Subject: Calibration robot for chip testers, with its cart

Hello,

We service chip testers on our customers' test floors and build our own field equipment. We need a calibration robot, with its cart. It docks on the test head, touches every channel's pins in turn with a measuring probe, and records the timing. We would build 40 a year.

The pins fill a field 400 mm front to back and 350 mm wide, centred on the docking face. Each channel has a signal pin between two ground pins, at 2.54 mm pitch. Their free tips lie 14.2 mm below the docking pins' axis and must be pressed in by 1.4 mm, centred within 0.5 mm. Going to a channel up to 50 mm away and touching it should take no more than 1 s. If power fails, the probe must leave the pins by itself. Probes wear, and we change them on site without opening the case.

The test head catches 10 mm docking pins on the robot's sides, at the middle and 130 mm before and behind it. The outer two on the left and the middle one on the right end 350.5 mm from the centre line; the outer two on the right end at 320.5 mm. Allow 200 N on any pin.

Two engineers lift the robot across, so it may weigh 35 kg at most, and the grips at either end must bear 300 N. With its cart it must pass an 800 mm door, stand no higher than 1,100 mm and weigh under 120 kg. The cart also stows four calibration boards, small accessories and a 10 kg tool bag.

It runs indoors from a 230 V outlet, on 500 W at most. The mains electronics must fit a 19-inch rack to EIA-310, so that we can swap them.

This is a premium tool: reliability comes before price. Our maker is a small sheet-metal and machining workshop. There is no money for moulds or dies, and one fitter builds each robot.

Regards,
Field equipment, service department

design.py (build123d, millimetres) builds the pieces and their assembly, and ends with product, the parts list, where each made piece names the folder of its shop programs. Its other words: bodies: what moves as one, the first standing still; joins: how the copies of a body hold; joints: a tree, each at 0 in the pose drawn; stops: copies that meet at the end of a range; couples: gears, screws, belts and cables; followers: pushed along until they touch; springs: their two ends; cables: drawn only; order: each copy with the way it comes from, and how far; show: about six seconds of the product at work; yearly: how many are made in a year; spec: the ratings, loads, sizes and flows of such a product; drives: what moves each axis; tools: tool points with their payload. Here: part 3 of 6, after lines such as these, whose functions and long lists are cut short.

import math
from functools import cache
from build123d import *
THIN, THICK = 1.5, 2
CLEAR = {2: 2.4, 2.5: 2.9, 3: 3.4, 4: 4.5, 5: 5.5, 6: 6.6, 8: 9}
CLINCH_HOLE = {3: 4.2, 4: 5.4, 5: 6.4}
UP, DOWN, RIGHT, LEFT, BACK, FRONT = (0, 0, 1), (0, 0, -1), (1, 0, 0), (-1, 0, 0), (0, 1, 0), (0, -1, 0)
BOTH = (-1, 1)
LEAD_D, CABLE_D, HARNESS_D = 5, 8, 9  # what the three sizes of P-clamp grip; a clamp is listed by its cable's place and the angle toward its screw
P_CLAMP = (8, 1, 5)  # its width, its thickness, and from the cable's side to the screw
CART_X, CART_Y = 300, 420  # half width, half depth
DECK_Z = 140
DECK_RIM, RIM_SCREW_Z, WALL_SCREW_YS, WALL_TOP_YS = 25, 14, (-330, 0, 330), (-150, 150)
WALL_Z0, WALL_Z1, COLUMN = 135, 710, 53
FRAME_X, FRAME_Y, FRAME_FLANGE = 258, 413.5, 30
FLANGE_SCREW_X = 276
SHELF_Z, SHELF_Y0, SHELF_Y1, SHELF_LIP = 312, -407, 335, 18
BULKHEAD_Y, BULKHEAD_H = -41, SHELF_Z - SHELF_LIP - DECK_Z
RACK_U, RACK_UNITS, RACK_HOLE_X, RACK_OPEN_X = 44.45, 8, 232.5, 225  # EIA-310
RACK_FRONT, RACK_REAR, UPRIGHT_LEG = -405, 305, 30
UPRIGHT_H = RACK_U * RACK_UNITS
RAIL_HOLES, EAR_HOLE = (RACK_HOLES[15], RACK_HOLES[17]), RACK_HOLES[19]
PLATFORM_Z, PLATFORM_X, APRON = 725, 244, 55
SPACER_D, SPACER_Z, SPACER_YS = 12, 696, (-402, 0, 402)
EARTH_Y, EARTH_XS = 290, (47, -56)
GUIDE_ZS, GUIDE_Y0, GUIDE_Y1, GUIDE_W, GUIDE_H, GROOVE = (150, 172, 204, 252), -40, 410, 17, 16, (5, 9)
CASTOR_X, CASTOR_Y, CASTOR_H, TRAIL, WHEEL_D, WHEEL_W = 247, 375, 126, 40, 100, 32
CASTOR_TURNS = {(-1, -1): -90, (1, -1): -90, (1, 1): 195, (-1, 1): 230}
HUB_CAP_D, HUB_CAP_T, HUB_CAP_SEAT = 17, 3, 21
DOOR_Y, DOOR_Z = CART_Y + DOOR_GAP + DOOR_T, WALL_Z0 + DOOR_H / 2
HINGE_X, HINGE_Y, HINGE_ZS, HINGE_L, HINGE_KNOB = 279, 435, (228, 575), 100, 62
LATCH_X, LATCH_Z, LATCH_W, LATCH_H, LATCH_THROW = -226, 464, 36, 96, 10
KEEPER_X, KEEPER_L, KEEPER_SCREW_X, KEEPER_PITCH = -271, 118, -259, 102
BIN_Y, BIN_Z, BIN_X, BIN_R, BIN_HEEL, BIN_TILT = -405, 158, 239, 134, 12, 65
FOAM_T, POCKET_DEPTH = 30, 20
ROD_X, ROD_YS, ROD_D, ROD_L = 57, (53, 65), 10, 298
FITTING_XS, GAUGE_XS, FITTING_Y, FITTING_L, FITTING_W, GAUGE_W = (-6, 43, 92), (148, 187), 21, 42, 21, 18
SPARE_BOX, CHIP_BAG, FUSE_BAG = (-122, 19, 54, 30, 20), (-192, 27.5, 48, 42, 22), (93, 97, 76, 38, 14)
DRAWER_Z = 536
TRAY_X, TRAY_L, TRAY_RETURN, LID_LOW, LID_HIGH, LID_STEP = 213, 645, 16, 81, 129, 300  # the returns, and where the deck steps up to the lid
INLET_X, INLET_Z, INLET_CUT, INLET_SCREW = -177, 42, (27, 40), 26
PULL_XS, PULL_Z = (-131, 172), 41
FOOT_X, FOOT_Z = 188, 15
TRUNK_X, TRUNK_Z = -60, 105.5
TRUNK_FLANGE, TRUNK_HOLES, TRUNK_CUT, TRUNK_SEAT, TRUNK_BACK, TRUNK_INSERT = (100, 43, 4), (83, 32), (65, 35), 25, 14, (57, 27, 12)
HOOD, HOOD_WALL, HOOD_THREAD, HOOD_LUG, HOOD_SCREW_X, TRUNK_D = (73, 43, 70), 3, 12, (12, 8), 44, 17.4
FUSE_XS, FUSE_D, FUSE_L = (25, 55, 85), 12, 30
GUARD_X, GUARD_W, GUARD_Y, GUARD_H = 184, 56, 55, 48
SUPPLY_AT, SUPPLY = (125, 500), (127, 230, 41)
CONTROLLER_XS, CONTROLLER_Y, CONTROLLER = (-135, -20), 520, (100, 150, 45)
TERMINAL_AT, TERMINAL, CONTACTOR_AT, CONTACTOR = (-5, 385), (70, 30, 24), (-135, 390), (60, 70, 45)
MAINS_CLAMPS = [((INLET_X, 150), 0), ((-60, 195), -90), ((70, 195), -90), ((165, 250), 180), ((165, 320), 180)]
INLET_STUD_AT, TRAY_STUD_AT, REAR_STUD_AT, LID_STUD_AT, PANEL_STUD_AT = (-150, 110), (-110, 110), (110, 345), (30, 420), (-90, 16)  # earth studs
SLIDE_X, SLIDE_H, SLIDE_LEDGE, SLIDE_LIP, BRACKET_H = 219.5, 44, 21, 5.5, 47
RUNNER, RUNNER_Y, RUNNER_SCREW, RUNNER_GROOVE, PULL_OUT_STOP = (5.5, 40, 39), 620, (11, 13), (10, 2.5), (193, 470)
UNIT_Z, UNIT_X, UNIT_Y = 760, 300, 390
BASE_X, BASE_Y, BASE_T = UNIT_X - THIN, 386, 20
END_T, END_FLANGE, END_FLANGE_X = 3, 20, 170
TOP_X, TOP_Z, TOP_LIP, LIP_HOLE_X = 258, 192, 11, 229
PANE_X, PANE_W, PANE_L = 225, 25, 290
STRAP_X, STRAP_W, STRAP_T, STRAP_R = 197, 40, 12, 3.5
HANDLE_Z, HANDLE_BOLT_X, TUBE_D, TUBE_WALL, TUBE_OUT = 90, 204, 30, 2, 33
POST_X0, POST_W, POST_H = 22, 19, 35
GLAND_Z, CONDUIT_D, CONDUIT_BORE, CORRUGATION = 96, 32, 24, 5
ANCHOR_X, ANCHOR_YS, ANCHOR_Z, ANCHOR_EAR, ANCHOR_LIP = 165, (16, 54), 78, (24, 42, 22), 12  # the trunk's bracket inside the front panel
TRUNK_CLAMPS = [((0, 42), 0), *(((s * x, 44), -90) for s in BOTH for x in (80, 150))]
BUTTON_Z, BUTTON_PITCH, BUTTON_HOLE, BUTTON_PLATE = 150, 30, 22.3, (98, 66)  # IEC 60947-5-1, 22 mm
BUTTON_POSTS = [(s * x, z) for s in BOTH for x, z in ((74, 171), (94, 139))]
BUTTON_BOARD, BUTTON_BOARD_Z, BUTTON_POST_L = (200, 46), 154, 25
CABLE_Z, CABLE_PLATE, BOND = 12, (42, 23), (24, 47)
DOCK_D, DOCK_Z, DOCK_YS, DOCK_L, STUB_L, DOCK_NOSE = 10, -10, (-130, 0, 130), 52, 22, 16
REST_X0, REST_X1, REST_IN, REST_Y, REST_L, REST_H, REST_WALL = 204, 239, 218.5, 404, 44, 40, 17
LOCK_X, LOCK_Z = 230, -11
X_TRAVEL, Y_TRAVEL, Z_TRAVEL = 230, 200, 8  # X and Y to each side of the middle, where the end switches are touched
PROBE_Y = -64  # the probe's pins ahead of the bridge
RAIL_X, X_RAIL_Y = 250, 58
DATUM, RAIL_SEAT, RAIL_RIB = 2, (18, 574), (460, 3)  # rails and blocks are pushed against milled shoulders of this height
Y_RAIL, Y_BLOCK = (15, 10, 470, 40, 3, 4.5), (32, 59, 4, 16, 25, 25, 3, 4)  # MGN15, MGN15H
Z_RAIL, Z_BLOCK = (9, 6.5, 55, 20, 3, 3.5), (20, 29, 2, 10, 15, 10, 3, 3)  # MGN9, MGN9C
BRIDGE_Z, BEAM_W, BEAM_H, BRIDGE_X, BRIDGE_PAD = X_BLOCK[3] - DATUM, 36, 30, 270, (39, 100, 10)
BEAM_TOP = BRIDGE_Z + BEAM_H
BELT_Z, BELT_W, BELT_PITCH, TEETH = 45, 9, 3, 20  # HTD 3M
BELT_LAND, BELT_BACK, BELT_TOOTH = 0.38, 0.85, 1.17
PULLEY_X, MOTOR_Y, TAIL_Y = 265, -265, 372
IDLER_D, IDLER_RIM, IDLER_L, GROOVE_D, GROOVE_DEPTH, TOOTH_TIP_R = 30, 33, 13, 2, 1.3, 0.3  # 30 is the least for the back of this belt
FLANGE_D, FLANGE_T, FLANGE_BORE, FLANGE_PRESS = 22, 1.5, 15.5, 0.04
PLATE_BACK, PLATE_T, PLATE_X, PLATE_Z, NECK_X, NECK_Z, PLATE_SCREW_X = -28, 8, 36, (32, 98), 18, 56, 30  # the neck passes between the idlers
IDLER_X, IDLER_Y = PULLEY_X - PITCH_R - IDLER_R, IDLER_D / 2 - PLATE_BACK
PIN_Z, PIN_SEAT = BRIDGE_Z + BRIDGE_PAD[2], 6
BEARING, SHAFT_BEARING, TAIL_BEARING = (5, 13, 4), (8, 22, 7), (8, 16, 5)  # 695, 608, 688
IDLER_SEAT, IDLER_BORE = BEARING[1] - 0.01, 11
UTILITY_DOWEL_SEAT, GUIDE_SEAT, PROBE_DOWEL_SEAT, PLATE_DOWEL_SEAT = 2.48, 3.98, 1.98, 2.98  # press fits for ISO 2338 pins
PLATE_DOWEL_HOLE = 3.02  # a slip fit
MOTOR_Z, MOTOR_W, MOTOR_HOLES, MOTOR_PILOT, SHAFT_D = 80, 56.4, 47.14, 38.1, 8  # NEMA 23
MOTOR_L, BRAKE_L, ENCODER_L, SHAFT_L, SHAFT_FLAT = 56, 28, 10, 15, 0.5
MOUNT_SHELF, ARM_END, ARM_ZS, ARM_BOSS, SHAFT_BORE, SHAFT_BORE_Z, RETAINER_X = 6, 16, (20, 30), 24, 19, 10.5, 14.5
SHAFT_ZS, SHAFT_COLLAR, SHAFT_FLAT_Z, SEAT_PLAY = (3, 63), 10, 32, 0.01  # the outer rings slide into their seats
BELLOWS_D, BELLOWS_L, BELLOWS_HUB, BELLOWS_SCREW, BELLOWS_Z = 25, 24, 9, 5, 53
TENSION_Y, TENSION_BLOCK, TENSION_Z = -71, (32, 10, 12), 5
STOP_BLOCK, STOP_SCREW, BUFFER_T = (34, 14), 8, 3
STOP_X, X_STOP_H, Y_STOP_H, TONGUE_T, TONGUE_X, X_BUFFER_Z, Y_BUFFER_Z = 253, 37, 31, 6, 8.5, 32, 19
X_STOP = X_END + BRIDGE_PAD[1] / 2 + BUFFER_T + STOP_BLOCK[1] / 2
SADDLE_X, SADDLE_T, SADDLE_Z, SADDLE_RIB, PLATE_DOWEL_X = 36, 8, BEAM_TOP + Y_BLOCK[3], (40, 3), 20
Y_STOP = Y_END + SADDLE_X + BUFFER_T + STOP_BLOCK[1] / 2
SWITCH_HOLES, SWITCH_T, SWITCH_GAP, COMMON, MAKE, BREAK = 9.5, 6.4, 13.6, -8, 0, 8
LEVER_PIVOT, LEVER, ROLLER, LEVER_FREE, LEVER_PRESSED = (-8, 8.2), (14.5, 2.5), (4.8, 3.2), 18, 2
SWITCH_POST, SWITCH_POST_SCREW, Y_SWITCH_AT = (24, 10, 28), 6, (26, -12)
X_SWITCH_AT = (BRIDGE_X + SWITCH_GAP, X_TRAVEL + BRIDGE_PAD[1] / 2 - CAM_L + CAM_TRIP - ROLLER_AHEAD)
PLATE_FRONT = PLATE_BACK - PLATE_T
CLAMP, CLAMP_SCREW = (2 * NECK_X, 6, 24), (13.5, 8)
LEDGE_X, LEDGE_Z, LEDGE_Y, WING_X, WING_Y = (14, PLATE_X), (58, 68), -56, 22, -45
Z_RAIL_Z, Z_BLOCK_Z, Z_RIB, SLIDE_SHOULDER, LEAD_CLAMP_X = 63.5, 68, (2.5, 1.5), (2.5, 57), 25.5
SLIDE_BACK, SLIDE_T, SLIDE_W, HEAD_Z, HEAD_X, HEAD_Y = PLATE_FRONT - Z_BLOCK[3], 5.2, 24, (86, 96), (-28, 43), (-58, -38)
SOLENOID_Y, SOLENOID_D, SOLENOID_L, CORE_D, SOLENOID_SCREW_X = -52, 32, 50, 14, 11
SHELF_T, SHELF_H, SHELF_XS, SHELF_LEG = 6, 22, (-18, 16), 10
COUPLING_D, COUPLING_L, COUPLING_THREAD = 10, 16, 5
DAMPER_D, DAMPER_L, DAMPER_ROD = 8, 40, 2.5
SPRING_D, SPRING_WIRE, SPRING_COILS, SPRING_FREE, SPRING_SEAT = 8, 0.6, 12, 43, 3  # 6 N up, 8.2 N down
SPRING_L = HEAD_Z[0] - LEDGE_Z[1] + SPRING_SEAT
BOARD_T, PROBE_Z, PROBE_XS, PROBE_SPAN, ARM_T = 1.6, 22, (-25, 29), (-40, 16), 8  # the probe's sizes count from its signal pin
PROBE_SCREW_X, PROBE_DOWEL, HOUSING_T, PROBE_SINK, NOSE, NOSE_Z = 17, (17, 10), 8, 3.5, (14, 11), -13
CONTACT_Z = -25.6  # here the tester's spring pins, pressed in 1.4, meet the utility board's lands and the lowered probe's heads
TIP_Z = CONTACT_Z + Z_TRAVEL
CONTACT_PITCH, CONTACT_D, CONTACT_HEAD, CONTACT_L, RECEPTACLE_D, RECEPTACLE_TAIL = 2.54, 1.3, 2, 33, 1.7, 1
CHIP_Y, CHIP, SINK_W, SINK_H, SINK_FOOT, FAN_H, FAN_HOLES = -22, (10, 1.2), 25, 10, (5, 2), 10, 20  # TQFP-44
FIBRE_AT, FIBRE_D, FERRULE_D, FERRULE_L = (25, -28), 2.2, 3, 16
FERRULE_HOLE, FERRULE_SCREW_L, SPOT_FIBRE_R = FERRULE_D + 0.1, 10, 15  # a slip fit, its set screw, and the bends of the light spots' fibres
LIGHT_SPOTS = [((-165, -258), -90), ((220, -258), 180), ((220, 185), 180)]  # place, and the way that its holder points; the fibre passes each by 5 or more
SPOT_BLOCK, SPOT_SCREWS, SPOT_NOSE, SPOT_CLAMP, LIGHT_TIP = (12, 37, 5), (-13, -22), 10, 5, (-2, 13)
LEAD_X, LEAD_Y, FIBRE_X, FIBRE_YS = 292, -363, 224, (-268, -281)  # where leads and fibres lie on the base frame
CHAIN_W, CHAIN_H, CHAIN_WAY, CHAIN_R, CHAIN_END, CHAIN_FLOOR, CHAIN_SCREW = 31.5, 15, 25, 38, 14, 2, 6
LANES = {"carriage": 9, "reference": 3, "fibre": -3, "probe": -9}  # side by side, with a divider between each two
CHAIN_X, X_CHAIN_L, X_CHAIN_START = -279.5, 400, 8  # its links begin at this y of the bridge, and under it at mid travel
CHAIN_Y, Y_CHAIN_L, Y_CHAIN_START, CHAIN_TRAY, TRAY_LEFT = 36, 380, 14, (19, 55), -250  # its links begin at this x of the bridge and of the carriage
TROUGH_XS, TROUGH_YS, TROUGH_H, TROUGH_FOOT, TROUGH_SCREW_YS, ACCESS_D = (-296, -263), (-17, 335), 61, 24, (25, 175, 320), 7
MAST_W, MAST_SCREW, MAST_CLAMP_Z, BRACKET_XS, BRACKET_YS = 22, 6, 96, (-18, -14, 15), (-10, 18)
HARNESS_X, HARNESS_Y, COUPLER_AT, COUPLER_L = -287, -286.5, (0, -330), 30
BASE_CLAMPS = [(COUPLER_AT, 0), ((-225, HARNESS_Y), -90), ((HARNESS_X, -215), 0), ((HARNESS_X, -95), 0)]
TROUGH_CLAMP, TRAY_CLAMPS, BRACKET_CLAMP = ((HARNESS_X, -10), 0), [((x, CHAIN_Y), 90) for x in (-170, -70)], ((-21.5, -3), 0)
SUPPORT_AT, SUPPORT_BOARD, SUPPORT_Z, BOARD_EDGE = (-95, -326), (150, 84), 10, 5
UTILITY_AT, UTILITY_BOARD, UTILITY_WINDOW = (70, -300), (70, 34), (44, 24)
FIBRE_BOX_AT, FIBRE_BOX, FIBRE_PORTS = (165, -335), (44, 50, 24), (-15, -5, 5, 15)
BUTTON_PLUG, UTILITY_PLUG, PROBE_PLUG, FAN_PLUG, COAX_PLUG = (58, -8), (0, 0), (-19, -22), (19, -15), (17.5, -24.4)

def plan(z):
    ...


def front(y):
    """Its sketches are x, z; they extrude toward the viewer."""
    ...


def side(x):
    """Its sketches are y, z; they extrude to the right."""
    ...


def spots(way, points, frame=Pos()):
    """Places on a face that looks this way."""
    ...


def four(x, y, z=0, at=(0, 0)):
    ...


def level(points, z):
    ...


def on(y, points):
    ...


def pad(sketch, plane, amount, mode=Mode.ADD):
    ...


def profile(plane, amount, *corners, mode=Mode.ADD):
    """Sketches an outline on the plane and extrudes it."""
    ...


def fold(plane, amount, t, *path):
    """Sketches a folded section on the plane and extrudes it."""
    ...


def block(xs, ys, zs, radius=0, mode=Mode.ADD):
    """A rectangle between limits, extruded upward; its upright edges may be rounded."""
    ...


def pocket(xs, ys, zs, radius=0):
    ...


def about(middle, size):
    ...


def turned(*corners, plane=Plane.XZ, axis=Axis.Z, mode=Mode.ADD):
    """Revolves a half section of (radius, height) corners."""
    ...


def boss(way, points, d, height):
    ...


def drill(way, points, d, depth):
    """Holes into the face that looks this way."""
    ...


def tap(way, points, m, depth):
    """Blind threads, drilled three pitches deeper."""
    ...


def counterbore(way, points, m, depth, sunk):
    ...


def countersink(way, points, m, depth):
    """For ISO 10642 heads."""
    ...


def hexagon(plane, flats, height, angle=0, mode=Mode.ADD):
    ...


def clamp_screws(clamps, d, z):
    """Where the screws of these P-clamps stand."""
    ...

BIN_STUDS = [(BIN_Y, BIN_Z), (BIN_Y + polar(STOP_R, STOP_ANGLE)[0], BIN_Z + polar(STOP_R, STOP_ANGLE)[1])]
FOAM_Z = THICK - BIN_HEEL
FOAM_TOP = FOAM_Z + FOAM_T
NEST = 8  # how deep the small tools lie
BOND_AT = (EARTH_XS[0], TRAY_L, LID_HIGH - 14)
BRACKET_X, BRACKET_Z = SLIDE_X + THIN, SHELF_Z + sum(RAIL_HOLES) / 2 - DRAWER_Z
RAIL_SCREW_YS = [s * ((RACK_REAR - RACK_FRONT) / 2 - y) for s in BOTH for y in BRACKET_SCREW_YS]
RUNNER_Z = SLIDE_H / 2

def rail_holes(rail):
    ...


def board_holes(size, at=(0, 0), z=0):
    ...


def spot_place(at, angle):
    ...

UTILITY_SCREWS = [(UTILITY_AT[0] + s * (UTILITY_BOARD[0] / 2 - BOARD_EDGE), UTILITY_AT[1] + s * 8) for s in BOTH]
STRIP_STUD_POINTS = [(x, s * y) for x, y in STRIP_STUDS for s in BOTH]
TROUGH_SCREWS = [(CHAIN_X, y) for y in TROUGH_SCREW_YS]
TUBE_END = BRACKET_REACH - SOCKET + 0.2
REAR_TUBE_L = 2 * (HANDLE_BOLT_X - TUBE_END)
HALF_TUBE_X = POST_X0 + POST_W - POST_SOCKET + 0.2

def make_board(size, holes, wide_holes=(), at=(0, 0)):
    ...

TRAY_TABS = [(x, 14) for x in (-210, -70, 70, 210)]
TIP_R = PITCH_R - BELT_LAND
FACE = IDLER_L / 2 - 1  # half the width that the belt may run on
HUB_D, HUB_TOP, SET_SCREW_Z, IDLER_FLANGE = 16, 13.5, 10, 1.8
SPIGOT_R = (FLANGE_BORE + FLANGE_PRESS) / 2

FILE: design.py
def tooth_gaps(z0, z1):
    """HTD 3M: round grooves, and rounded tips between them."""
    with BuildSketch(plan(z0)) as teeth:
        Circle(TIP_R)
        with PolarLocations(TIP_R - GROOVE_DEPTH + GROOVE_D / 2, TEETH):
            Circle(GROOVE_D / 2, mode=Mode.SUBTRACT)
        fillet(teeth.vertices(), TOOTH_TIP_R)
    with BuildSketch(plan(z0)) as gaps:
        Circle(TIP_R + 0.5)
        add(teeth.sketch_local, mode=Mode.SUBTRACT)
    pad(gaps.sketch, plan(z0), z1 - z0, Mode.SUBTRACT)


def bearing_seats():
    r, bore, z = IDLER_SEAT / 2, IDLER_BORE / 2, IDLER_L / 2
    turned((0, -z), (r + 0.3, -z), (r, 0.3 - z), (r, BEARING[2] - z), (bore, BEARING[2] - z), (bore, z - BEARING[2]), (r, z - BEARING[2]), (r, z - 0.3), (r + 0.3, z), (0, z), mode=Mode.SUBTRACT)


@cache
def make_drive_pulley():
    end = -FACE - FLANGE_T
    with BuildPart() as part:
        turned((SHAFT_D / 2, end), (SPIGOT_R - 0.2, end), (SPIGOT_R, end + 0.2), (SPIGOT_R, -FACE), (TIP_R, -FACE), (TIP_R, FACE), (FLANGE_D / 2, FACE), (FLANGE_D / 2, FACE + 1),
               (HUB_D / 2, FACE + 1), (HUB_D / 2, HUB_TOP), (SHAFT_D / 2, HUB_TOP))
        tooth_gaps(-FACE, FACE)
        drill(BACK, [(0, HUB_D / 2, SET_SCREW_Z)], 4, HUB_D / 2)
    return part.part


@cache
def make_pulley_flange():
    """The second flange of a toothed wheel, pressed on once the teeth are cut; its face at z = 0 is eased toward the rim."""
    r = FLANGE_D / 2
    with BuildPart() as part:
        turned((FLANGE_BORE / 2, 0), (TIP_R + 0.3, 0), (r, 0.3), (r, FLANGE_T), (FLANGE_BORE / 2, FLANGE_T))
    return part.part


@cache
def make_toothed_idler():
    z = IDLER_L / 2
    with BuildPart() as part:
        turned((0, -z), (FLANGE_D / 2, -z), (FLANGE_D / 2, IDLER_FLANGE - z), (TIP_R, IDLER_FLANGE - z), (TIP_R, z - FLANGE_T), (SPIGOT_R, z - FLANGE_T), (SPIGOT_R, z - 0.2), (SPIGOT_R - 0.2, z), (0, z))
        bearing_seats()
        tooth_gaps(IDLER_FLANGE - z, z - FLANGE_T)
    return part.part


@cache
def make_plain_idler():
    z, r = IDLER_L / 2, IDLER_RIM / 2
    with BuildPart() as part:
        turned((0, -z), (r, -z), (r, -FACE), (IDLER_D / 2, -FACE), (IDLER_D / 2, FACE), (r, FACE), (r, z), (0, z))
        bearing_seats()
    return part.part


COLLAR = BELT_Z - IDLER_L / 2 - PIN_Z
CLIP_Z = COLLAR + IDLER_L + 0.05


@cache
def make_idler_pin():
    seat, r = PIN_SEAT / 2 + 0.015, BEARING[0] / 2
    with BuildPart() as part:
        turned((0, -7.5), (seat - 0.4, -7.5), (seat, -6.7), (seat, 0), (3.75, 0), (3.75, COLLAR), (r, COLLAR), (r, CLIP_Z), (2, CLIP_Z), (2, CLIP_Z + 0.8), (r, CLIP_Z + 0.8),
               (r, CLIP_Z + 2), (r - 0.4, CLIP_Z + 2.4), (0, CLIP_Z + 2.4))
    return part.part


@cache
def make_bearing_spacer():
    r, h = BEARING[0] / 2 + 0.05, IDLER_L / 2 - BEARING[2]
    with BuildPart() as part:
        turned((r, -h), (3.5, -h), (3.5, h), (r, h))
    return part.part


@cache
def make_idler_post():
    with BuildPart() as part:
        turned((0, 0), (11.5, 0), (12, 0.5), (12, PIN_Z - 0.5), (11.5, PIN_Z), (0, PIN_Z))
        drill(UP, [(0, 0, PIN_Z)], PIN_SEAT, 10)
        tap(DOWN, [(0, 0, 0)], 6, 16)
    return part.part


BELT_Y = -PLATE_BACK - BELT_BACK
CLAMPED_L = CLAMP[0]


@cache
def make_belt():
    """About its pitch line."""
    x, land, tip = CLAMPED_L / 2, BELT_LAND, BELT_LAND + BELT_TOOTH
    teeth = [(BELT_PITCH * (n + 0.5) + u - x, v) for n in range(CLAMPED_L // BELT_PITCH) for u, v in ((-0.95, land), (-0.45, tip), (0.45, tip), (0.95, land))]
    with BuildPart() as part:
        profile(plan(-BELT_W / 2), BELT_W, (x, land), (x, -BELT_BACK), (-x, -BELT_BACK), (-x, land), *teeth)
    return part.part


@cache
def make_belt_clamp():
    """From the middle of its toothed face; it holds six teeth of each end, and its lips stop short of the plate."""
    (w, t, h), lip = CLAMP, -1
    with BuildPart() as part:
        block(about(0, w), (lip, t), about(0, h))
        pocket(about(0, w), (lip, 0), about(0, BELT_W + 0.1))
        for k in range(w // BELT_PITCH):
            pocket(about((k + 0.5) * BELT_PITCH - w / 2, GROOVE_D), (lip, GROOVE_DEPTH), about(0, h))
        drill(BACK, [(x, t, z) for x, z, _ in four(*CLAMP_SCREW)], 3, t - lip)
    return part.part


CHAIN_SCREWS = [(1, -3), (1, 11)]
X_CHAIN_END, Y_CHAIN_END = (CHAIN_X, X_CHAIN_START - CHAIN_END / 2), (Y_CHAIN_START - CHAIN_END / 2, CHAIN_Y)
X_CHAIN_HOLES = [(CHAIN_X + s * CHAIN_SCREW, X_CHAIN_END[1]) for s in BOTH]
Y_CHAIN_HOLES = [(Y_CHAIN_END[0], CHAIN_Y + s * CHAIN_SCREW) for s in BOTH]
TRAY_Z = BEAM_TOP + THIN
MAST_TOP, CHAIN_TOP = TROUGH_H + 2 * CHAIN_R, TRAY_Z + 2 * CHAIN_R  # under the upper runs of the X and the Y chain
MAST_X, MAST_FOOT = -Y_STOP - STOP_BLOCK[1] / 2 - THICK, BEAM_TOP + Y_STOP_H
MAST_SCREWS = [(-Y_STOP, s * MAST_SCREW) for s in BOTH]


@cache
def make_chain_tray():
    """The Y chain rolls in it, and the harness lies in it on its way there, shut off from the belt and the idlers."""
    y0, y1 = CHAIN_TRAY
    with BuildPart() as part:
        fold(side(TRAY_LEFT), BRIDGE_X - TRAY_LEFT, THIN, (y0, 0), (y1, 0), (y1, 16))
        for x, y in TRAY_TABS:
            block(about(x, 11), (y - 5, y0), (0, THIN))
        drill(DOWN, level(TRAY_TABS, 0), CLEAR[3], THIN)
        drill(DOWN, level(Y_CHAIN_HOLES, 0) + clamp_screws(TRAY_CLAMPS, HARNESS_D, 0), CLINCH_HOLE[3], THIN)
    return part.part


@cache
def make_chain_trough():
    """The X chain rolls on its top, over the belt and the bridge's end; a driver passes the holes there to the screws in its foot."""
    (x0, x1), (y0, y1) = TROUGH_XS, TROUGH_YS
    with BuildPart() as part:
        fold(front(y1), y1 - y0, THICK, (x1, TROUGH_H), (x0, TROUGH_H), (x0, 0), (x0 + TROUGH_FOOT, 0))
        drill(DOWN, level(TROUGH_SCREWS, 0), CLEAR[3], THICK)
        drill(UP, level(TROUGH_SCREWS, TROUGH_H), ACCESS_D, THICK)
        drill(UP, [(x, X_RAIL_Y + y, TROUGH_H) for x, y in X_CHAIN_HOLES] + clamp_screws([TROUGH_CLAMP], HARNESS_D, TROUGH_H), CLINCH_HOLE[3], THICK)
    return part.part


@cache
def make_chain_mast():
    """From the bridge's middle, at the height of the base frame. It takes the X chain's moving end."""
    with BuildPart() as part:
        fold(front(MAST_W / 2), MAST_W, THICK, (TROUGH_XS[0], MAST_TOP - THICK), (MAST_X, MAST_TOP - THICK), (MAST_X, MAST_FOOT), (STOP_BLOCK[1] / 2 - Y_STOP, MAST_FOOT))
        drill(DOWN, level(MAST_SCREWS, MAST_FOOT), CLEAR[3], THICK)
        drill(UP, level(X_CHAIN_HOLES, MAST_TOP), CLINCH_HOLE[3], THICK)
        drill(LEFT, [(MAST_X, 0, MAST_CLAMP_Z + HARNESS_D / 2 + P_CLAMP[2])], CLINCH_HOLE[3], THICK)
    return part.part

@cache
def make_chain_end():
    """From between its screws; the links leave toward +y, and each line is tied to a tooth of the comb at its back."""
    with BuildPart() as part:
        block(about(0, CHAIN_W), about(0, CHAIN_END), (0, CHAIN_H))
        pocket(about(0, CHAIN_WAY), about(0, CHAIN_END), (CHAIN_FLOOR, CHAIN_H))
        for lane in LANES.values():
            block(about(lane, 3), (-CHAIN_END / 2, -4), (0, (CHAIN_H - LEAD_D) / 2))
        countersink(UP, [(s * CHAIN_SCREW, 0, CHAIN_FLOOR) for s in BOTH], 3, CHAIN_FLOOR)
    return part.part


@cache
def make_chain_bracket():
    """It stands between the Y switches, and takes the Y chain's moving end and a clamp for the harness."""
    (tip, toe, back), (y0, y1), top = BRACKET_XS, BRACKET_YS, CHAIN_TOP - SADDLE_Z - SADDLE_T
    with BuildPart() as part:
        fold(front(y1), y1 - y0, THICK, (toe, 0), (back, 0), (back, top), (tip, top))
        block((toe, back - 2 * THICK), (y1, CHAIN_Y + CHAIN_W / 2), (top - THICK, top))
        block((toe, back), (y1 + THICK, CHAIN_Y + CHAIN_W / 2), (top - THICK, top))
        drill(DOWN, level(CHAIN_SCREWS, 0), CLEAR[3], THICK)
        drill(UP, level(CHAIN_SCREWS, top), ACCESS_D, THICK)
        drill(UP, level(Y_CHAIN_HOLES, top) + clamp_screws([BRACKET_CLAMP], HARNESS_D, top), CLINCH_HOLE[3], THICK)
    return part.part


SADDLE_SCREWS = [(s * PLATE_SCREW_X, SADDLE_Z + SADDLE_T / 2) for s in BOTH]
PLATE_DOWELS = [(s * PLATE_DOWEL_X, SADDLE_Z + SADDLE_T / 2) for s in BOTH]
CLAMP_SCREWS = [p[:2] for p in four(*CLAMP_SCREW, at=(0, BELT_Z))]
Z_SWITCH_Y, Z_SWITCH_Z, UP_SWITCH_Z = -47, HEAD_Z[0] - Z_TRAVEL - SWITCH_GAP, HEAD_Z[1] + SWITCH_GAP
SOLENOID_Z = PLATE_Z[1] + SHELF_H
ROD_TOP = HEAD_Z[1] + COUPLING_L - SOLENOID_Z  # where the solenoid's rod enters the coupling


@cache
def make_saddle():
    """Its rib bears on the guide block's side, and two dowels set the carriage plate upright."""
    (length, w), flank, (x, y) = SADDLE_RIB, -Y_BLOCK[0] / 2, Y_SWITCH_AT
    with BuildPart() as part:
        block((-SADDLE_X, SADDLE_X), (PLATE_BACK, 18), (0, SADDLE_T), 1)
        block(about(0, length), (flank - w, flank), (-DATUM, 0))
        counterbore(UP, four(Y_BLOCK[5] / 2, Y_BLOCK[4] / 2, SADDLE_T), 3, SADDLE_T, 3.5)
        drill(DOWN, level(CHAIN_SCREWS, 0), 3, SADDLE_T)
        tap(UP, [(i * (x + s * SWITCH_HOLES / 2), i * y, SADDLE_T) for i in BOTH for s in BOTH], 2, 4.5)
        tap(FRONT, [(u, PLATE_BACK, SADDLE_T / 2) for u, _ in SADDLE_SCREWS], 4, 9.5)
        drill(FRONT, [(u, PLATE_BACK, SADDLE_T / 2) for u, _ in PLATE_DOWELS], PLATE_DOWEL_SEAT, 8)
    return part.part


@cache
def make_carriage_plate():
    """From the bridge's middle, at the height of the base frame. The Z rail bears on its rib, which is cut in one set-up with the dowels' holes."""
    with BuildPart() as part:
        half = [(NECK_X, PLATE_Z[0]), (NECK_X, NECK_Z, 3.5), (PLATE_X, NECK_Z), (PLATE_X, PLATE_Z[1])]
        profile(front(PLATE_BACK), PLATE_T, *half, *((-x, *rest) for x, *rest in reversed(half)))
        for s in BOTH:
            block((s * LEDGE_X[0], s * LEDGE_X[1]), (LEDGE_Y, PLATE_FRONT), LEDGE_Z)
        block((-Z_RAIL[0] / 2 - Z_RIB[0], -Z_RAIL[0] / 2), (PLATE_FRONT - Z_RIB[1], PLATE_FRONT), about(Z_RAIL_Z, Z_RAIL[2]))
        counterbore(FRONT, [(x, PLATE_FRONT, z) for x, z in SADDLE_SCREWS], 4, PLATE_T, 4)
        drill(FRONT, on(PLATE_FRONT, PLATE_DOWELS), PLATE_DOWEL_HOLE, PLATE_T)
        drill(BACK, [(x, PLATE_BACK, z) for x, z in CLAMP_SCREWS], CLEAR[3], PLATE_T)
        drill(BACK, [(0, PLATE_BACK, Z_RAIL_Z + z) for z in rail_holes(Z_RAIL)], 3, PLATE_T)
        tap(UP, [(s * SOLENOID_SCREW_X, PLATE_BACK - PLATE_T / 2, PLATE_Z[1]) for s in BOTH], 4, 9)
        drill(UP, [(-WING_X, WING_Y, LEDGE_Z[1])], GUIDE_SEAT, LEDGE_Z[1] - LEDGE_Z[0])
        drill(UP, [(-WING_X, WING_Y, LEDGE_Z[1])], SPRING_D + 0.5, SPRING_SEAT)
        tap(RIGHT, [(PLATE_X, Z_SWITCH_Y + s * SWITCH_HOLES / 2, Z_SWITCH_Z) for s in BOTH], 2, 4.5)
    return part.part


@cache
def make_solenoid_shelf():
    """It stands on the carriage plate; its left leg takes the up stop's pad and the up switch."""
    left, right = SHELF_XS
    with BuildPart() as part:
        block(SHELF_XS, (SOLENOID_Y - SOLENOID_D / 2, PLATE_BACK), (0, SHELF_H))
        pocket((left + SHELF_LEG, right + 20), (SOLENOID_Y - SOLENOID_D, PLATE_FRONT), (0, SHELF_H - SHELF_T), 5.5)
        drill(UP, [(0, SOLENOID_Y, SHELF_H)], 12, SHELF_T)
        drill(DOWN, [(s * SOLENOID_SCREW_X, PLATE_BACK - PLATE_T / 2, 0) for s in BOTH], CLEAR[4], SHELF_H)
        tap(LEFT, [(left, Z_SWITCH_Y + s * SWITCH_HOLES / 2, UP_SWITCH_Z - PLATE_Z[1]) for s in BOTH], 2, 4.5)
    return part.part


@cache
def make_solenoid_case():
    """From its shoulder; the nose is M12 x 1."""
    r, bore = SOLENOID_D / 2, CORE_D / 2 + 0.05
    with BuildPart() as part:
        turned((1.55, -SHELF_T), (6, -SHELF_T), (6, 0), (r, 0), (r, SOLENOID_L, 1), (bore, SOLENOID_L), (bore, 15), (1.55, 15))
    return part.part


@cache
def make_solenoid_plunger():
    tip, r = ROD_TOP - COUPLING_THREAD, CORE_D / 2
    with BuildPart() as part:
        turned((0, tip), (1.5, tip), (1.5, 15.5 + Z_TRAVEL), (r, 15.5 + Z_TRAVEL), (r, SOLENOID_L + 10, 1), (0, SOLENOID_L + 10))
    return part.part


@cache
def make_floating_joint():
    """From its shoulder. It lets the solenoid stand off the ball guide's line."""
    with BuildPart() as part:
        hexagon(plan(0), COUPLING_D, 4)
        boss(UP, [(0, 0, 4)], COUPLING_D - 0.4, COUPLING_L - 8)
        hexagon(plan(COUPLING_L - 4), 6, 4)
        boss(DOWN, [(0, 0, 0)], 3, 6)
        drill(UP, [(0, 0, COUPLING_L)], 3, COUPLING_THREAD + 1)
    return part.part


@cache
def make_damper_body():
    """From its end face, which is the down stop; its thread sets the probe's depth."""
    r, bore = DAMPER_D / 2, DAMPER_ROD / 2 + 0.03
    with BuildPart() as part:
        turned((bore, 0), (r - 0.4, 0), (r, 0.4), (r, DAMPER_L), (0, DAMPER_L), (0, 2 * Z_TRAVEL + 1), (bore, 2 * Z_TRAVEL + 1))
        pocket(about(0, 1.2), (-r, r), (DAMPER_L - 1.5, DAMPER_L))
    return part.part


@cache
def make_damper_rod():
    with BuildPart() as part:
        boss(UP, [(0, 0, -Z_TRAVEL)], DAMPER_ROD, 2 * Z_TRAVEL)
    return part.part


@cache
def make_return_spring():
    r = SPRING_D / 2
    with BuildPart() as part:
        turned((r - SPRING_WIRE, 0), (r, 0), (r, SPRING_L), (r - SPRING_WIRE, SPRING_L))
    return part.part


ARM_Z, SLIDE_FRONT = PROBE_Z + BOARD_T, PROBE_Y - 5
PROBE_SCREWS = [(s * PROBE_SCREW_X, 0) for s in BOTH]
PROBE_DOWELS = [(s * PROBE_DOWEL[0], PROBE_DOWEL[1]) for s in BOTH]
FAN_SCREWS = [(s * FAN_HOLES / 2, CHIP_Y + s * FAN_HOLES / 2) for s in BOTH]
CONTACTS = [(k * CONTACT_PITCH, 0) for k in (-1, 0, 1)]
FERRULE_SCREW_AT = (FIBRE_AT[0], PROBE_SPAN[0], -HOUSING_T / 2)


@cache
def make_z_slide():
    """From the bridge's middle, at the height of the base frame. Its shoulder bears on the guide block's side, and two lugs on its head take the clamps of the probe's leads."""
    face, arm, flank = SLIDE_BACK - SLIDE_T, (SLIDE_W / 2, PROBE_SCREW_X + 5), Z_BLOCK[0] / 2
    with BuildPart() as part:
        block(about(0, SLIDE_W), (face, SLIDE_BACK), (ARM_Z, HEAD_Z[1]))
        block(HEAD_X, HEAD_Y, HEAD_Z)
        pocket((-flank, flank), (SLIDE_BACK, HEAD_Y[1]), HEAD_Z)
        block((-arm[0], -flank), (SLIDE_BACK, SLIDE_BACK + SLIDE_SHOULDER[0]), (SLIDE_SHOULDER[1], HEAD_Z[0]))
        block((-arm[1], arm[1]), (face, SLIDE_BACK), (ARM_Z, ARM_Z + ARM_T))
        for s in BOTH:
            block((s * arm[0], s * arm[1]), (SLIDE_FRONT, SLIDE_BACK), (ARM_Z, ARM_Z + ARM_T))
            block((s * arm[0], -s * HEAD_X[0]), (SLIDE_FRONT, HEAD_Y[0]), HEAD_Z)
        tap(FRONT, [(s * (LEAD_CLAMP_X - LEAD_D / 2 - P_CLAMP[2]), SLIDE_FRONT, sum(HEAD_Z) / 2) for s in BOTH], 3, 7.5)
        drill(FRONT, [(x, face, z) for x, z, _ in four(Z_BLOCK[4] / 2, Z_BLOCK[5] / 2, at=(0, Z_BLOCK_Z))], CLEAR[3], SLIDE_T)
        drill(DOWN, [(x, PROBE_Y + y, ARM_Z) for x, y in PROBE_SCREWS], 3, ARM_T)
        drill(DOWN, [(x, PROBE_Y + y, ARM_Z) for x, y in PROBE_DOWELS], PROBE_DOWEL_SEAT, ARM_T)
        tap(UP, [(0, SOLENOID_Y, HEAD_Z[1])], 3, 7)
        drill(UP, [(WING_X, WING_Y, HEAD_Z[1])], DAMPER_D, HEAD_Z[1] - HEAD_Z[0])
        drill(UP, [(-WING_X, WING_Y, HEAD_Z[1])], CLEAR[4], HEAD_Z[1] - HEAD_Z[0])
    return part.part


@cache
def make_pin_housing():
    """From the top of its flange, over the signal pin. Its screws go in from below and a set screw frees the fibre's ferrule, so the probe is changed through the window."""
    with BuildPart() as part:
        block(PROBE_XS, PROBE_SPAN, (-HOUSING_T, 0), 2)
        block(about(0, NOSE[0]), about(0, NOSE[1]), (NOSE_Z - PROBE_Z, 0), 3)
        pocket(about(0, 10), about(0, 6.6), (NOSE_Z - PROBE_Z + 9, 0), 3.2)
        drill(UP, level(CONTACTS, 0), RECEPTACLE_D + 0.1, PROBE_Z - NOSE_Z)
        counterbore(DOWN, level(PROBE_SCREWS, -HOUSING_T), 3, HOUSING_T, PROBE_SINK)
        drill(UP, level(FAN_SCREWS, 0), 2.5, HOUSING_T)
        drill(UP, level(PROBE_DOWELS, 0), 2.1, HOUSING_T)
        drill(UP, [(*FIBRE_AT, 0)], FERRULE_HOLE, HOUSING_T)
        drill(FRONT, [FERRULE_SCREW_AT], 3, FIBRE_AT[1] - PROBE_SPAN[0])
        drill(UP, [(*COAX_PLUG, 0)], 6, 3)
    return part.part


PROBE_BOARD_HOLES = (*((*p, 2.1) for p in PROBE_DOWELS), *((*p, 2.7) for p in FAN_SCREWS), (*FIBRE_AT, 4.6))


def make_probe_board():
    size, middle = [b - a for a, b in (PROBE_XS, PROBE_SPAN)], (sum(PROBE_XS) / 2, sum(PROBE_SPAN) / 2)
    return make_board(tuple(size), tuple(PROBE_SCREWS), PROBE_BOARD_HOLES + tuple((*p, RECEPTACLE_TAIL + 0.1) for p in CONTACTS), middle)


@cache
def make_contact_pin():
    """Rigid, with a flat head for the tester's spring pin to land on."""
    r, head = CONTACT_D / 2, CONTACT_HEAD / 2
    with BuildPart() as part:
        turned((0, 0), (head, 0), (head, 2), (r, 2), (r, CONTACT_L), (0, CONTACT_L))
    return part.part


@cache
def make_pin_receptacle():
    """From its shoulder under the board; a pin slides in to the floor of its bore, and the slit mouth grips it."""
    r, bore, tail, mouth, floor = RECEPTACLE_D / 2, CONTACT_D / 2 + 0.01, RECEPTACLE_TAIL / 2, NOSE_Z - PROBE_Z, TIP_Z + CONTACT_L - PROBE_Z
    with BuildPart() as part:
        turned((bore - 0.03, mouth), (r, mouth), (r, 0), (tail, 0), (tail, BOARD_T + 1), (0, BOARD_T + 1), (0, floor), (bore, floor), (bore, mouth + 2), (bore - 0.03, mouth + 1.5))
        pocket(about(0, 0.2), (-r, r), (mouth, mouth + 5))
    return part.part


@cache
def make_tile(w, h):
    with BuildPart() as part:
        block(about(0, w), about(0, w), (0, h))
    return part.part


@cache
def make_heat_sink():
    """Its two feet take the screws' force to the board; a soft pad bridges the gap to the chip."""
    w, h = SINK_FOOT
    with BuildPart() as part:
        block(about(0, SINK_W), about(0, SINK_W), (0, SINK_H))
        for k in (-1, 0, 1):
            pocket(about(k * 4.8, 3.2), about(0, SINK_W), (3, SINK_H))
        for x, y in FAN_SCREWS:
            block(about(x, w), about(y - CHIP_Y, w), (-h, 0))
        drill(UP, [(x, y - CHIP_Y, SINK_H) for x, y in FAN_SCREWS], CLEAR[2.5], SINK_H + h)
    return part.part


@cache
def make_fan():
    with BuildPart() as part:
        block(about(0, SINK_W), about(0, SINK_W), (0, FAN_H), 2)
        drill(UP, [(0, 0, FAN_H)], 23, FAN_H)
        drill(DOWN, four(FAN_HOLES / 2, FAN_HOLES / 2), CLEAR[2.5], FAN_H)
        boss(UP, [(0, 0, 0)], 12, FAN_H - 1)
        block(about(0, 24), about(0, 2), (0, 1.5))
        with PolarLocations(8, 7):
            with Locations((0, 0, 5.5)):
                Box(5.6, 0.6, 7, rotation=(40, 0, 0))
    return part.part


@cache
def make_fibre_ferrule():
    with BuildPart() as part:
        turned((0, 0), (FERRULE_D / 2 - 0.3, 0), (FERRULE_D / 2, 0.6), (FERRULE_D / 2, HOUSING_T), (2.2, HOUSING_T), (2.2, FERRULE_L), (0, FERRULE_L))
    return part.part


# ================================================================ where the copies stand
DECK = Pos(0, 0, DECK_Z)
DOOR = Pos(0, DOOR_Y, DOOR_Z)
BIN = Pos(0, BIN_Y, BIN_Z) * Rot(BIN_TILT, 0, 0)
DRAWER = Pos(0, RACK_FRONT, DRAWER_Z)
UNIT = Pos(0, 0, UNIT_Z)
ENDS = [UNIT * Rot(0, 0, turn) * Pos(0, -UNIT_Y, 0) for turn in (0, 180)]
BRIDGE = UNIT * Pos(0, X_RAIL_Y, 0)
PROBE = BRIDGE * Pos(0, PROBE_Y, PROBE_Z)
STAND = Rot(90, 0, 0)  # a piece's z toward the viewer, its y up
HALF_TURN = {-1: Rot(0, 0, 180), 1: Rot(0, 0, 0)}
CASTORS = [Pos(i * CASTOR_X, j * CASTOR_Y) * Rot(0, 0, turn) for (i, j), turn in CASTOR_TURNS.items()]
MOTORS = [UNIT * Pos(s * PULLEY_X, MOTOR_Y) * Rot(0, 0, 180) for s in BOTH]
IDLERS = [BRIDGE * Pos(p) for p in four(IDLER_X, IDLER_Y, BELT_Z)] + [UNIT * Pos(s * PULLEY_X, TAIL_Y, BELT_Z) for s in BOTH]
X_STOPS = [BRIDGE * Pos(i * STOP_X, j * X_STOP) * HALF_TURN[-j] for i in BOTH for j in BOTH]
Y_STOPS = [BRIDGE * Pos(s * Y_STOP, 0, BEAM_TOP) * Rot(0, 0, s * 90) for s in BOTH]
STOPS = [(at, X_BUFFER_Z) for at in X_STOPS] + [(at, Y_BUFFER_Z) for at in Y_STOPS]
SWITCH_POSTS = [BRIDGE * Pos(X_SWITCH_AT[0], j * X_SWITCH_AT[1]) * Rot(0, 0, 90) for j in BOTH]
SWITCH_SEATS = [at * Pos(0, 0, SWITCH_POST[2]) for at in SWITCH_POSTS] + [BRIDGE * HALF_TURN[s] * Pos(*Y_SWITCH_AT, SADDLE_Z + SADDLE_T) for s in BOTH]
SWITCH_SEATS += [BRIDGE * Plane(at, BACK, face).location for at, face in (((PLATE_X, Z_SWITCH_Y, Z_SWITCH_Z), RIGHT), ((SHELF_XS[0], Z_SWITCH_Y, UP_SWITCH_Z), LEFT))]
SWITCH_HANDS = (-1, 1, 1, 1, -1, -1)  # the side of its seat that a switch's roller lies toward
SWITCHES = [at if hand > 0 else at * Pos(0, 0, SWITCH_T) * Rot(0, 180, 0) for at, hand in zip(SWITCH_SEATS, SWITCH_HANDS)]
LEVER_ANGLES = [LEVER_FREE] * 5 + [LEVER_PRESSED]
DAMPER = BRIDGE * Pos(WING_X, WING_Y, LEDGE_Z[1] + Z_TRAVEL)
CHAIN_ENDS = [BRIDGE * Pos(*X_CHAIN_END, z) for z in (TROUGH_H, MAST_TOP)] + [BRIDGE * Pos(*Y_CHAIN_END, z) * Rot(0, 0, -90) for z in (TRAY_Z, CHAIN_TOP)]
RUNNERS = [DRAWER * Plane((s * TRAY_X, RUNNER_Y, RUNNER_Z), (0, s, 0), (s, 0, 0)).location for s in BOTH]
RAIL_BRACKETS = [Plane((s * BRACKET_X, y, DRAWER_Z + BRACKET_Z), (s, 0, 0), (0, 0, s * inward)).location for s in BOTH for y, inward in ((RACK_FRONT, 1), (RACK_REAR, -1))]
BUTTONS = [ENDS[0] * Pos(k * BUTTON_PITCH, -THIN, BUTTON_Z) * STAND for k in (-1, 0, 1)]
BRACKETS = [end * Pos(s * HANDLE_BOLT_X, -STRAP_T, HANDLE_Z) * STAND * HALF_TURN[s] for end in ENDS for s in BOTH]
BRACKETS += [DRAWER * Pos(x, -THICK, PULL_Z) * STAND * HALF_TURN[s] for x, s in zip(PULL_XS, BOTH)]
PLUNGERS = [Rot(0, 0, turn) * Pos(-LOCK_X, -REST_Y, UNIT_Z + LOCK_Z) * STAND for turn in (0, 180)]
TRUNK = DRAWER * Pos(TRUNK_X, LID_STEP, TRUNK_Z) * STAND
GLANDS = [ENDS[0] * Pos(0, 0, GLAND_Z) * STAND * Rot(0, 0, 30), TRUNK * Pos(0, 0, TRUNK_SEAT + HOOD[2])]
FUSES = [DRAWER * Pos(x, LID_STEP, TRUNK_Z) * STAND for x in FUSE_XS]
HOLDERS = [UNIT * spot_place(*spot) for spot in LIGHT_SPOTS]
UPRIGHT_Z = SHELF_Z + UPRIGHT_H / 2
NEST_Z = FOAM_TOP - NEST
PLUG_AT = Pos(3, -500, 517) * Rot(0, -12, 0) * Rot(0, 0, -35)


def pads(hand):
    return [end * at for end in ENDS for at in (Pos(hand * STRAP_X, 0, TOP_Z), Pos(-hand * STRAP_X, 0, -BASE_T) * Rot(0, 180, 0))]


def sideways(x, points, inward=False, frame=Pos()):
    """Places at (y, z) on the left and on the right, looking out, or in."""
    return [at for s in BOTH for at in spots((-s if inward else s, 0, 0), [(s * x, y, z) for y, z in points], frame)]


def clamps(frame, listed, z):
    return [frame * Pos(*at, z) * Rot(0, 0, angle) for at, angle in listed]


def at_screw(places, d, z):
    """Places on the screws of P-clamps: over them, or looking out from under their sheet."""
    return [at * Pos(d / 2 + P_CLAMP[2], 0, z) * Rot(180 * (z < 0), 0, 0) for at in places]


def rack(points, offset, inward=False):
    """Places on the four uprights, offset outward from their faces."""
    ways = {RACK_FRONT: -1, RACK_REAR: 1}
    return [at for y, z in points for at in spots((0, -ways[y] if inward else ways[y], 0), [(s * RACK_HOLE_X, y + ways[y] * offset, SHELF_Z + z) for s in BOTH])]


RAIL_POINTS = [(y, z) for y in (RACK_FRONT, RACK_REAR) for z in RAIL_HOLES]
EAR_POINTS = [(RACK_FRONT, EAR_HOLE)]
RIM_POINTS = [(y, DECK_Z + RIM_SCREW_Z) for y in WALL_SCREW_YS]
WALL_TOP_POINTS = [(s * FLANGE_SCREW_X, y) for s in BOTH for y in WALL_TOP_YS]
STRIP_POINTS = [(s * x, y) for s in BOTH for x, y in STRIP_STUD_POINTS]
INLET_POINTS = [(INLET_X, INLET_Z + s * INLET_SCREW) for s in BOTH]
FOOT_POINTS = [(s * FOOT_X, FOOT_Z) for s in BOTH]
RAIL_SCREW_POINTS = [((RACK_FRONT + RACK_REAR) / 2 + y, DRAWER_Z + BRACKET_Z) for y in RAIL_SCREW_YS]
EARTH_STUDS = [*spots(UP, [(*INLET_STUD_AT, 0)], DRAWER), *spots(BACK, [Vector(BOND_AT) - (0, THIN, 0)], DRAWER), *spots(DOWN, [(EARTH_XS[1], EARTH_Y, PLATFORM_Z)]),
               *spots(BACK, on(-THICK, [PANEL_STUD_AT]), DRAWER), *spots(UP, [(*TRAY_STUD_AT, 0)], DRAWER), *spots(DOWN, [(*LID_STUD_AT, LID_HIGH)], DRAWER),
               *spots(UP, [(*REAR_STUD_AT, 0)], DRAWER)]
EARTH_NUTS = [at * Pos(0, 0, t) for at, t in zip(EARTH_STUDS, (THIN, THIN, THICK, THICK, THIN, THIN, THIN))]
RETAINER_POINTS = [(i * PULLEY_X + s * RETAINER_X, MOTOR_Y) for i in BOTH for s in BOTH]
SHAFT_BEARINGS = [at * Pos(0, 0, ARM_ZS[1] - SHAFT_BEARING[2]) for at in MOTORS]
TAIL_BEARINGS = [at * Pos(0, 0, SHAFT_ZS[0]) for at in MOTORS]
DRAWER_CLAMPS, ANCHOR_CLAMPS = clamps(DRAWER, MAINS_CLAMPS, THIN), clamps(ENDS[0], TRUNK_CLAMPS, ANCHOR_Z + THICK)
HARNESS_CLAMPS = [*clamps(UNIT, BASE_CLAMPS, 0), *clamps(UNIT, [TROUGH_CLAMP], TROUGH_H), BRIDGE * Plane((MAST_X, 0, MAST_CLAMP_Z), UP, LEFT).location,
                  *clamps(BRIDGE, TRAY_CLAMPS, TRAY_Z), *clamps(BRIDGE, [BRACKET_CLAMP], CHAIN_TOP)]
LEAD_CLAMPS = [BRIDGE * Plane((s * LEAD_CLAMP_X, SLIDE_FRONT, sum(HEAD_Z) / 2), (-s, 0, 0), FRONT).location for s in BOTH]
# on the carriage plate's right edge and on its back: place, the way across the leads, and the way that the face looks
CARRIAGE_CLIPS = [BRIDGE * Plane(*clip).location for clip in (((PLATE_X, PLATE_BACK - PLATE_T / 2, 76), BACK, RIGHT), ((28, PLATE_BACK, 93), UP, BACK), ((2, PLATE_BACK, 93), UP, BACK), ((-26, PLATE_BACK, 93), UP, BACK))]

AT = {
    "Cart base": [DECK],
    "Castor pad": [Pos(i * CASTOR_X, j * CASTOR_Y, CASTOR_H) for i, j in CASTOR_TURNS],
    "Castor stem": CASTORS, "Castor fork": CASTORS, "Castor pedal": CASTORS,
    "Castor cap": [cap for at in CASTORS for s in BOTH for cap in spots((0, s, 0), [(TRAIL, s * HUB_CAP_SEAT, WHEEL_D / 2)], at)],
    "Castor wheel": [at * Pos(TRAIL, 0, WHEEL_D / 2) * STAND for at in CASTORS],
    "Castor tyre": [at * Pos(TRAIL, 0, WHEEL_D / 2) * STAND for at in CASTORS],
    "Left side frame": [DECK * Pos(-FRAME_X, 0)], "Right side frame": [DECK * Pos(FRAME_X, 0)],
    "Shelf": [Pos(0, (SHELF_Y0 + SHELF_Y1) / 2, SHELF_Z)],
    "Bulkhead": [DECK * Pos(0, BULKHEAD_Y)],
    "Rack upright": [Pos(-FRAME_X, RACK_FRONT, UPRIGHT_Z) * Rot(0, 180, 0), Pos(-FRAME_X, RACK_REAR, UPRIGHT_Z) * Rot(0, 0, 180),
                     Pos(FRAME_X, RACK_FRONT, UPRIGHT_Z), Pos(FRAME_X, RACK_REAR, UPRIGHT_Z) * Rot(180, 0, 0)],
    "Platform": [Pos(0, 0, PLATFORM_Z)],
    "Platform spacer": sideways(PLATFORM_X, [(y, SPACER_Z) for y in SPACER_YS]),
    "Left wall": [Pos(-CART_X, 0, WALL_Z0)], "Right wall": [Pos(CART_X, 0, WALL_Z0)],
    "Door": [DOOR],
    "Hinge frame": [Pos(HINGE_X, HINGE_Y, z) for z in HINGE_ZS], "Hinge leaf": [Pos(HINGE_X, HINGE_Y, z) for z in HINGE_ZS],
    "Latch case": [Pos(LATCH_X, DOOR_Y, LATCH_Z)], "Latch bolt": [Pos(LATCH_X, DOOR_Y, LATCH_Z)],
    "Keeper": [Pos(KEEPER_X, CART_Y, LATCH_Z)],
    "Board guide": [Pos(s * FRAME_X, (GUIDE_Y0 + GUIDE_Y1) / 2, z) * HALF_TURN[s] for s in BOTH for z in GUIDE_ZS],
    "Accessory bin": [BIN],
    "Bin stud": sideways(FRAME_X, BIN_STUDS, inward=True),
    "Foam insert": [BIN * Pos(0, 0, FOAM_Z)],
    "Docking rod": spots(RIGHT, [(ROD_X - ROD_L / 2, y, NEST_Z + ROD_D / 2) for y in ROD_YS], BIN),
    "Guide fitting": [BIN * Pos(x, FITTING_Y, NEST_Z) for x in FITTING_XS],
    "Gauge block": [BIN * Pos(x, FITTING_Y, NEST_Z) for x in GAUGE_XS],
    "Spare probe box": [BIN * Pos(*SPARE_BOX[:2], FOAM_TOP - POCKET_DEPTH)],
    "Chip bag": [BIN * Pos(*CHIP_BAG[:2], FOAM_TOP - POCKET_DEPTH) * Rot(0, 0, 90)],
    "Fuse bag": [BIN * Pos(*FUSE_BAG[:2], FOAM_TOP - POCKET_DEPTH)],
    "Corner rest": [Rot(0, 0, turn) * Pos(REST_X1, -REST_Y, PLATFORM_Z) for turn in (0, 180)],
    "Locking rest": [Rot(0, 0, turn) * Pos(-REST_X1, -REST_Y, PLATFORM_Z) for turn in (0, 180)],
    "Plunger body": PLUNGERS, "Plunger knob": PLUNGERS,

    "Drawer rail": [Pos(s * SLIDE_X, (RACK_FRONT + RACK_REAR) / 2, DRAWER_Z) * HALF_TURN[s] for s in BOTH],
    "Rail bracket": RAIL_BRACKETS, "Drawer runner": RUNNERS,
    "Earth nut": EARTH_NUTS,
    "Drawer panel": [DRAWER], "Drawer tray": [DRAWER], "Drawer deck": [DRAWER], "Drawer lid": [DRAWER],
    "Cable guard": [DRAWER * Pos(GUARD_X, GUARD_Y, LID_LOW)],
    "Mains inlet": [DRAWER * Pos(INLET_X, -THICK, INLET_Z)], "Inlet boot": [DRAWER * Pos(INLET_X, -THICK, INLET_Z)],
    "Mains clamp": DRAWER_CLAMPS,
    "Trunk socket": [TRUNK], "Trunk plug": [TRUNK * Pos(0, 0, TRUNK_SEAT)],
    "Fuse holder": FUSES, "Fuse holder nut": [at * Pos(0, 0, -THICK) * Rot(180, 0, 0) for at in FUSES],
    "Power supply": [DRAWER * Pos(*SUPPLY_AT, THIN)],
    "Motor controller": [DRAWER * Pos(x, CONTROLLER_Y, THIN) for x in CONTROLLER_XS],
    "DC terminal": [DRAWER * Pos(*TERMINAL_AT, THIN)], "Contactor": [DRAWER * Pos(*CONTACTOR_AT, THIN)],
    "Drawer foot": spots(BACK, on(TRAY_L, FOOT_POINTS), DRAWER),
    "Drawer handle tube": spots(RIGHT, [(PULL_XS[0] + TUBE_END, -THICK - TUBE_OUT, PULL_Z)], DRAWER),
    "Conduit gland": GLANDS,
    "Conduit nut": [GLANDS[0] * Pos(0, 0, -END_T) * Rot(180, 0, 0)],
    "Conduit": [Pos()],

    "Base frame": [UNIT],

    "Docking pin": [UNIT * Pos(s * BASE_X, y, DOCK_Z) * Rot(0, 0, s * 90) * STAND for s, y in ((1, DOCK_YS[1]), (-1, DOCK_YS[0]), (-1, DOCK_YS[2]))],
    "Docking stub": [UNIT * Pos(BASE_X, y, DOCK_Z) * Rot(0, 0, 90) * STAND for y in DOCK_YS[::2]],
    "Front panel": ENDS[:1], "Rear panel": ENDS[1:],
    "Left strap": [end * Pos(-STRAP_X, 0) for end in ENDS], "Right strap": [end * Pos(STRAP_X, 0) for end in ENDS],
    "Left pad": pads(-1), "Right pad": pads(1),
    "Side cover": [UNIT * HALF_TURN[s] * Pos(UNIT_X, 0) for s in BOTH],
    "Top cover": [UNIT * Pos(0, 0, TOP_Z)],
    "Window strip": [UNIT * HALF_TURN[s] * Pos(PANE_X, 0, TOP_Z) for s in BOTH],
    "Window pane": [UNIT * Pos(s * PANE_X, 0, TOP_Z) for s in BOTH],
    "Handle bracket": BRACKETS,
    "Handle post": [ENDS[0] * Pos(s * (POST_X0 + POST_W / 2), 0, HANDLE_Z) * STAND * HALF_TURN[s] for s in BOTH],
    "Front handle tube": sideways(HALF_TUBE_X, [(-STRAP_T - TUBE_OUT, HANDLE_Z)], frame=ENDS[0]),
    "Rear handle tube": spots(RIGHT, [(-REAR_TUBE_L / 2, -STRAP_T - TUBE_OUT, HANDLE_Z)], ENDS[1]),
    "Button plate": [ENDS[0] * Pos(0, 0, BUTTON_Z) * STAND],
    "Button body": BUTTONS, "Red lens": BUTTONS[:1], "Orange lens": BUTTONS[1:2], "Green lens": BUTTONS[2:],
    "Button nut": [at * Pos(0, 0, -THIN - END_T) * Rot(180, 0, 30) for at in BUTTONS],
    "Button board post": spots(BACK, on(END_T, BUTTON_POSTS), ENDS[0]),
    "Button board": [ENDS[0] * Plane((0, END_T + BUTTON_POST_L, BUTTON_BOARD_Z), LEFT, BACK).location],
    "Cable plate": [ENDS[0] * Pos(0, 0, CABLE_Z) * STAND],
    "Cable gland": [ENDS[0] * Pos(0, -THIN, CABLE_Z) * STAND],
    "Cable gland nut": [ENDS[0] * Pos(0, END_T, CABLE_Z) * Rot(-90, 0, 0)],
    "Calibration plug": [PLUG_AT],
    "Calibration coupler": [UNIT * Pos(*COUPLER_AT, HARNESS_D / 2 + P_CLAMP[1]) * STAND],
    "Trunk bracket": ENDS[:1], "Trunk clamp": ANCHOR_CLAMPS,
    "Support board post": spots(UP, board_holes(SUPPORT_BOARD, SUPPORT_AT), UNIT),
    "Support board": [UNIT * Pos(*SUPPORT_AT, SUPPORT_Z)],
    "Bond nut": spots(BACK, on(END_T, [BOND]), ENDS[0]),
    "Utility board": [UNIT * Pos(*UTILITY_AT, CONTACT_Z)],
    "Utility spacer": [UNIT * Pos(x, UTILITY_AT[1], CONTACT_Z + BOARD_T) * HALF_TURN[s] for (x, _), s in zip(UTILITY_SCREWS, BOTH)],
    "Fibre module": [UNIT * Pos(*FIBRE_BOX_AT)],
    "Light spot holder": HOLDERS,
    "Light tip": [place for at in HOLDERS for place in spots(BACK, [(0, LIGHT_TIP[0], SPOT_BLOCK[2] / 2)], at)],
    "Cable clip": [UNIT * Pos(LEAD_X, y) for y in (-170, -20, 140, 290)] + [UNIT * Pos(FIBRE_X, y) for y in (-190, -40, 110)]
    + [UNIT * Pos(x, y) * Rot(0, 0, 90) for x, y in (*((x, y) for x in (-80, 110) for y in FIBRE_YS), *((x, LEAD_Y) for x in (275, 120, 25)))],
    "Harness clamp": HARNESS_CLAMPS, "Lead clamp": LEAD_CLAMPS, "Carriage clip": CARRIAGE_CLIPS,

    "X rail": [BRIDGE * Pos(s * RAIL_X, 0, -DATUM) for s in BOTH], "X guide block": [BRIDGE * Pos(s * RAIL_X, 0, -DATUM) for s in BOTH],
    "Bridge": [BRIDGE * Pos(0, 0, BRIDGE_Z)],
    "Y rail": [BRIDGE * Pos(0, 0, BEAM_TOP) * Rot(0, 0, 90)], "Y guide block": [BRIDGE * Pos(0, 0, BEAM_TOP) * Rot(0, 0, 90)],
    "X stop block": X_STOPS, "Y stop block": Y_STOPS,
    "Switch post": SWITCH_POSTS,
    "Switch case": SWITCHES, "Switch lever": [at * Pos(*LEVER_PIVOT, SWITCH_T / 2) * Rot(0, 0, angle) for at, angle in zip(SWITCHES, LEVER_ANGLES)],
    "Motor mount": [UNIT * Pos(s * PULLEY_X, MOTOR_Y) for s in BOTH],
    "Tension block": [UNIT * Pos(s * PULLEY_X, MOTOR_Y + TENSION_Y) for s in BOTH],
    "Motor stator": [at * Pos(0, 0, MOTOR_Z) for at in MOTORS], "Motor rotor": [at * Pos(0, 0, MOTOR_Z) for at in MOTORS],
    "Motor brake": [at * Pos(0, 0, MOTOR_Z + MOTOR_L) for at in MOTORS],
    "Motor encoder": [at * Pos(0, 0, MOTOR_Z + MOTOR_L + BRAKE_L) for at in MOTORS],
    "Drive shaft": MOTORS,
    "Bellows coupling": [at * Pos(0, 0, BELLOWS_Z) for at in MOTORS],
    "Drive pulley": [at * Pos(0, 0, BELT_Z) * Rot(180, 0, 0) for at in MOTORS],
    "Pulley flange": [at * Pos(0, 0, BELT_Z + FACE) for at in MOTORS] + [at * Pos(0, 0, IDLER_L / 2 - FLANGE_T) for at in IDLERS[4:]],
    "Shaft bearing inner ring": SHAFT_BEARINGS, "Shaft bearing outer ring": SHAFT_BEARINGS,
    "Tail bearing inner ring": TAIL_BEARINGS, "Tail bearing outer ring": TAIL_BEARINGS,
    "Plain idler": IDLERS[:4], "Toothed idler": IDLERS[4:],
    "Idler pin": [at * Pos(0, 0, PIN_Z - BELT_Z) for at in IDLERS],
    "Idler post": [UNIT * Pos(s * PULLEY_X, TAIL_Y) for s in BOTH],
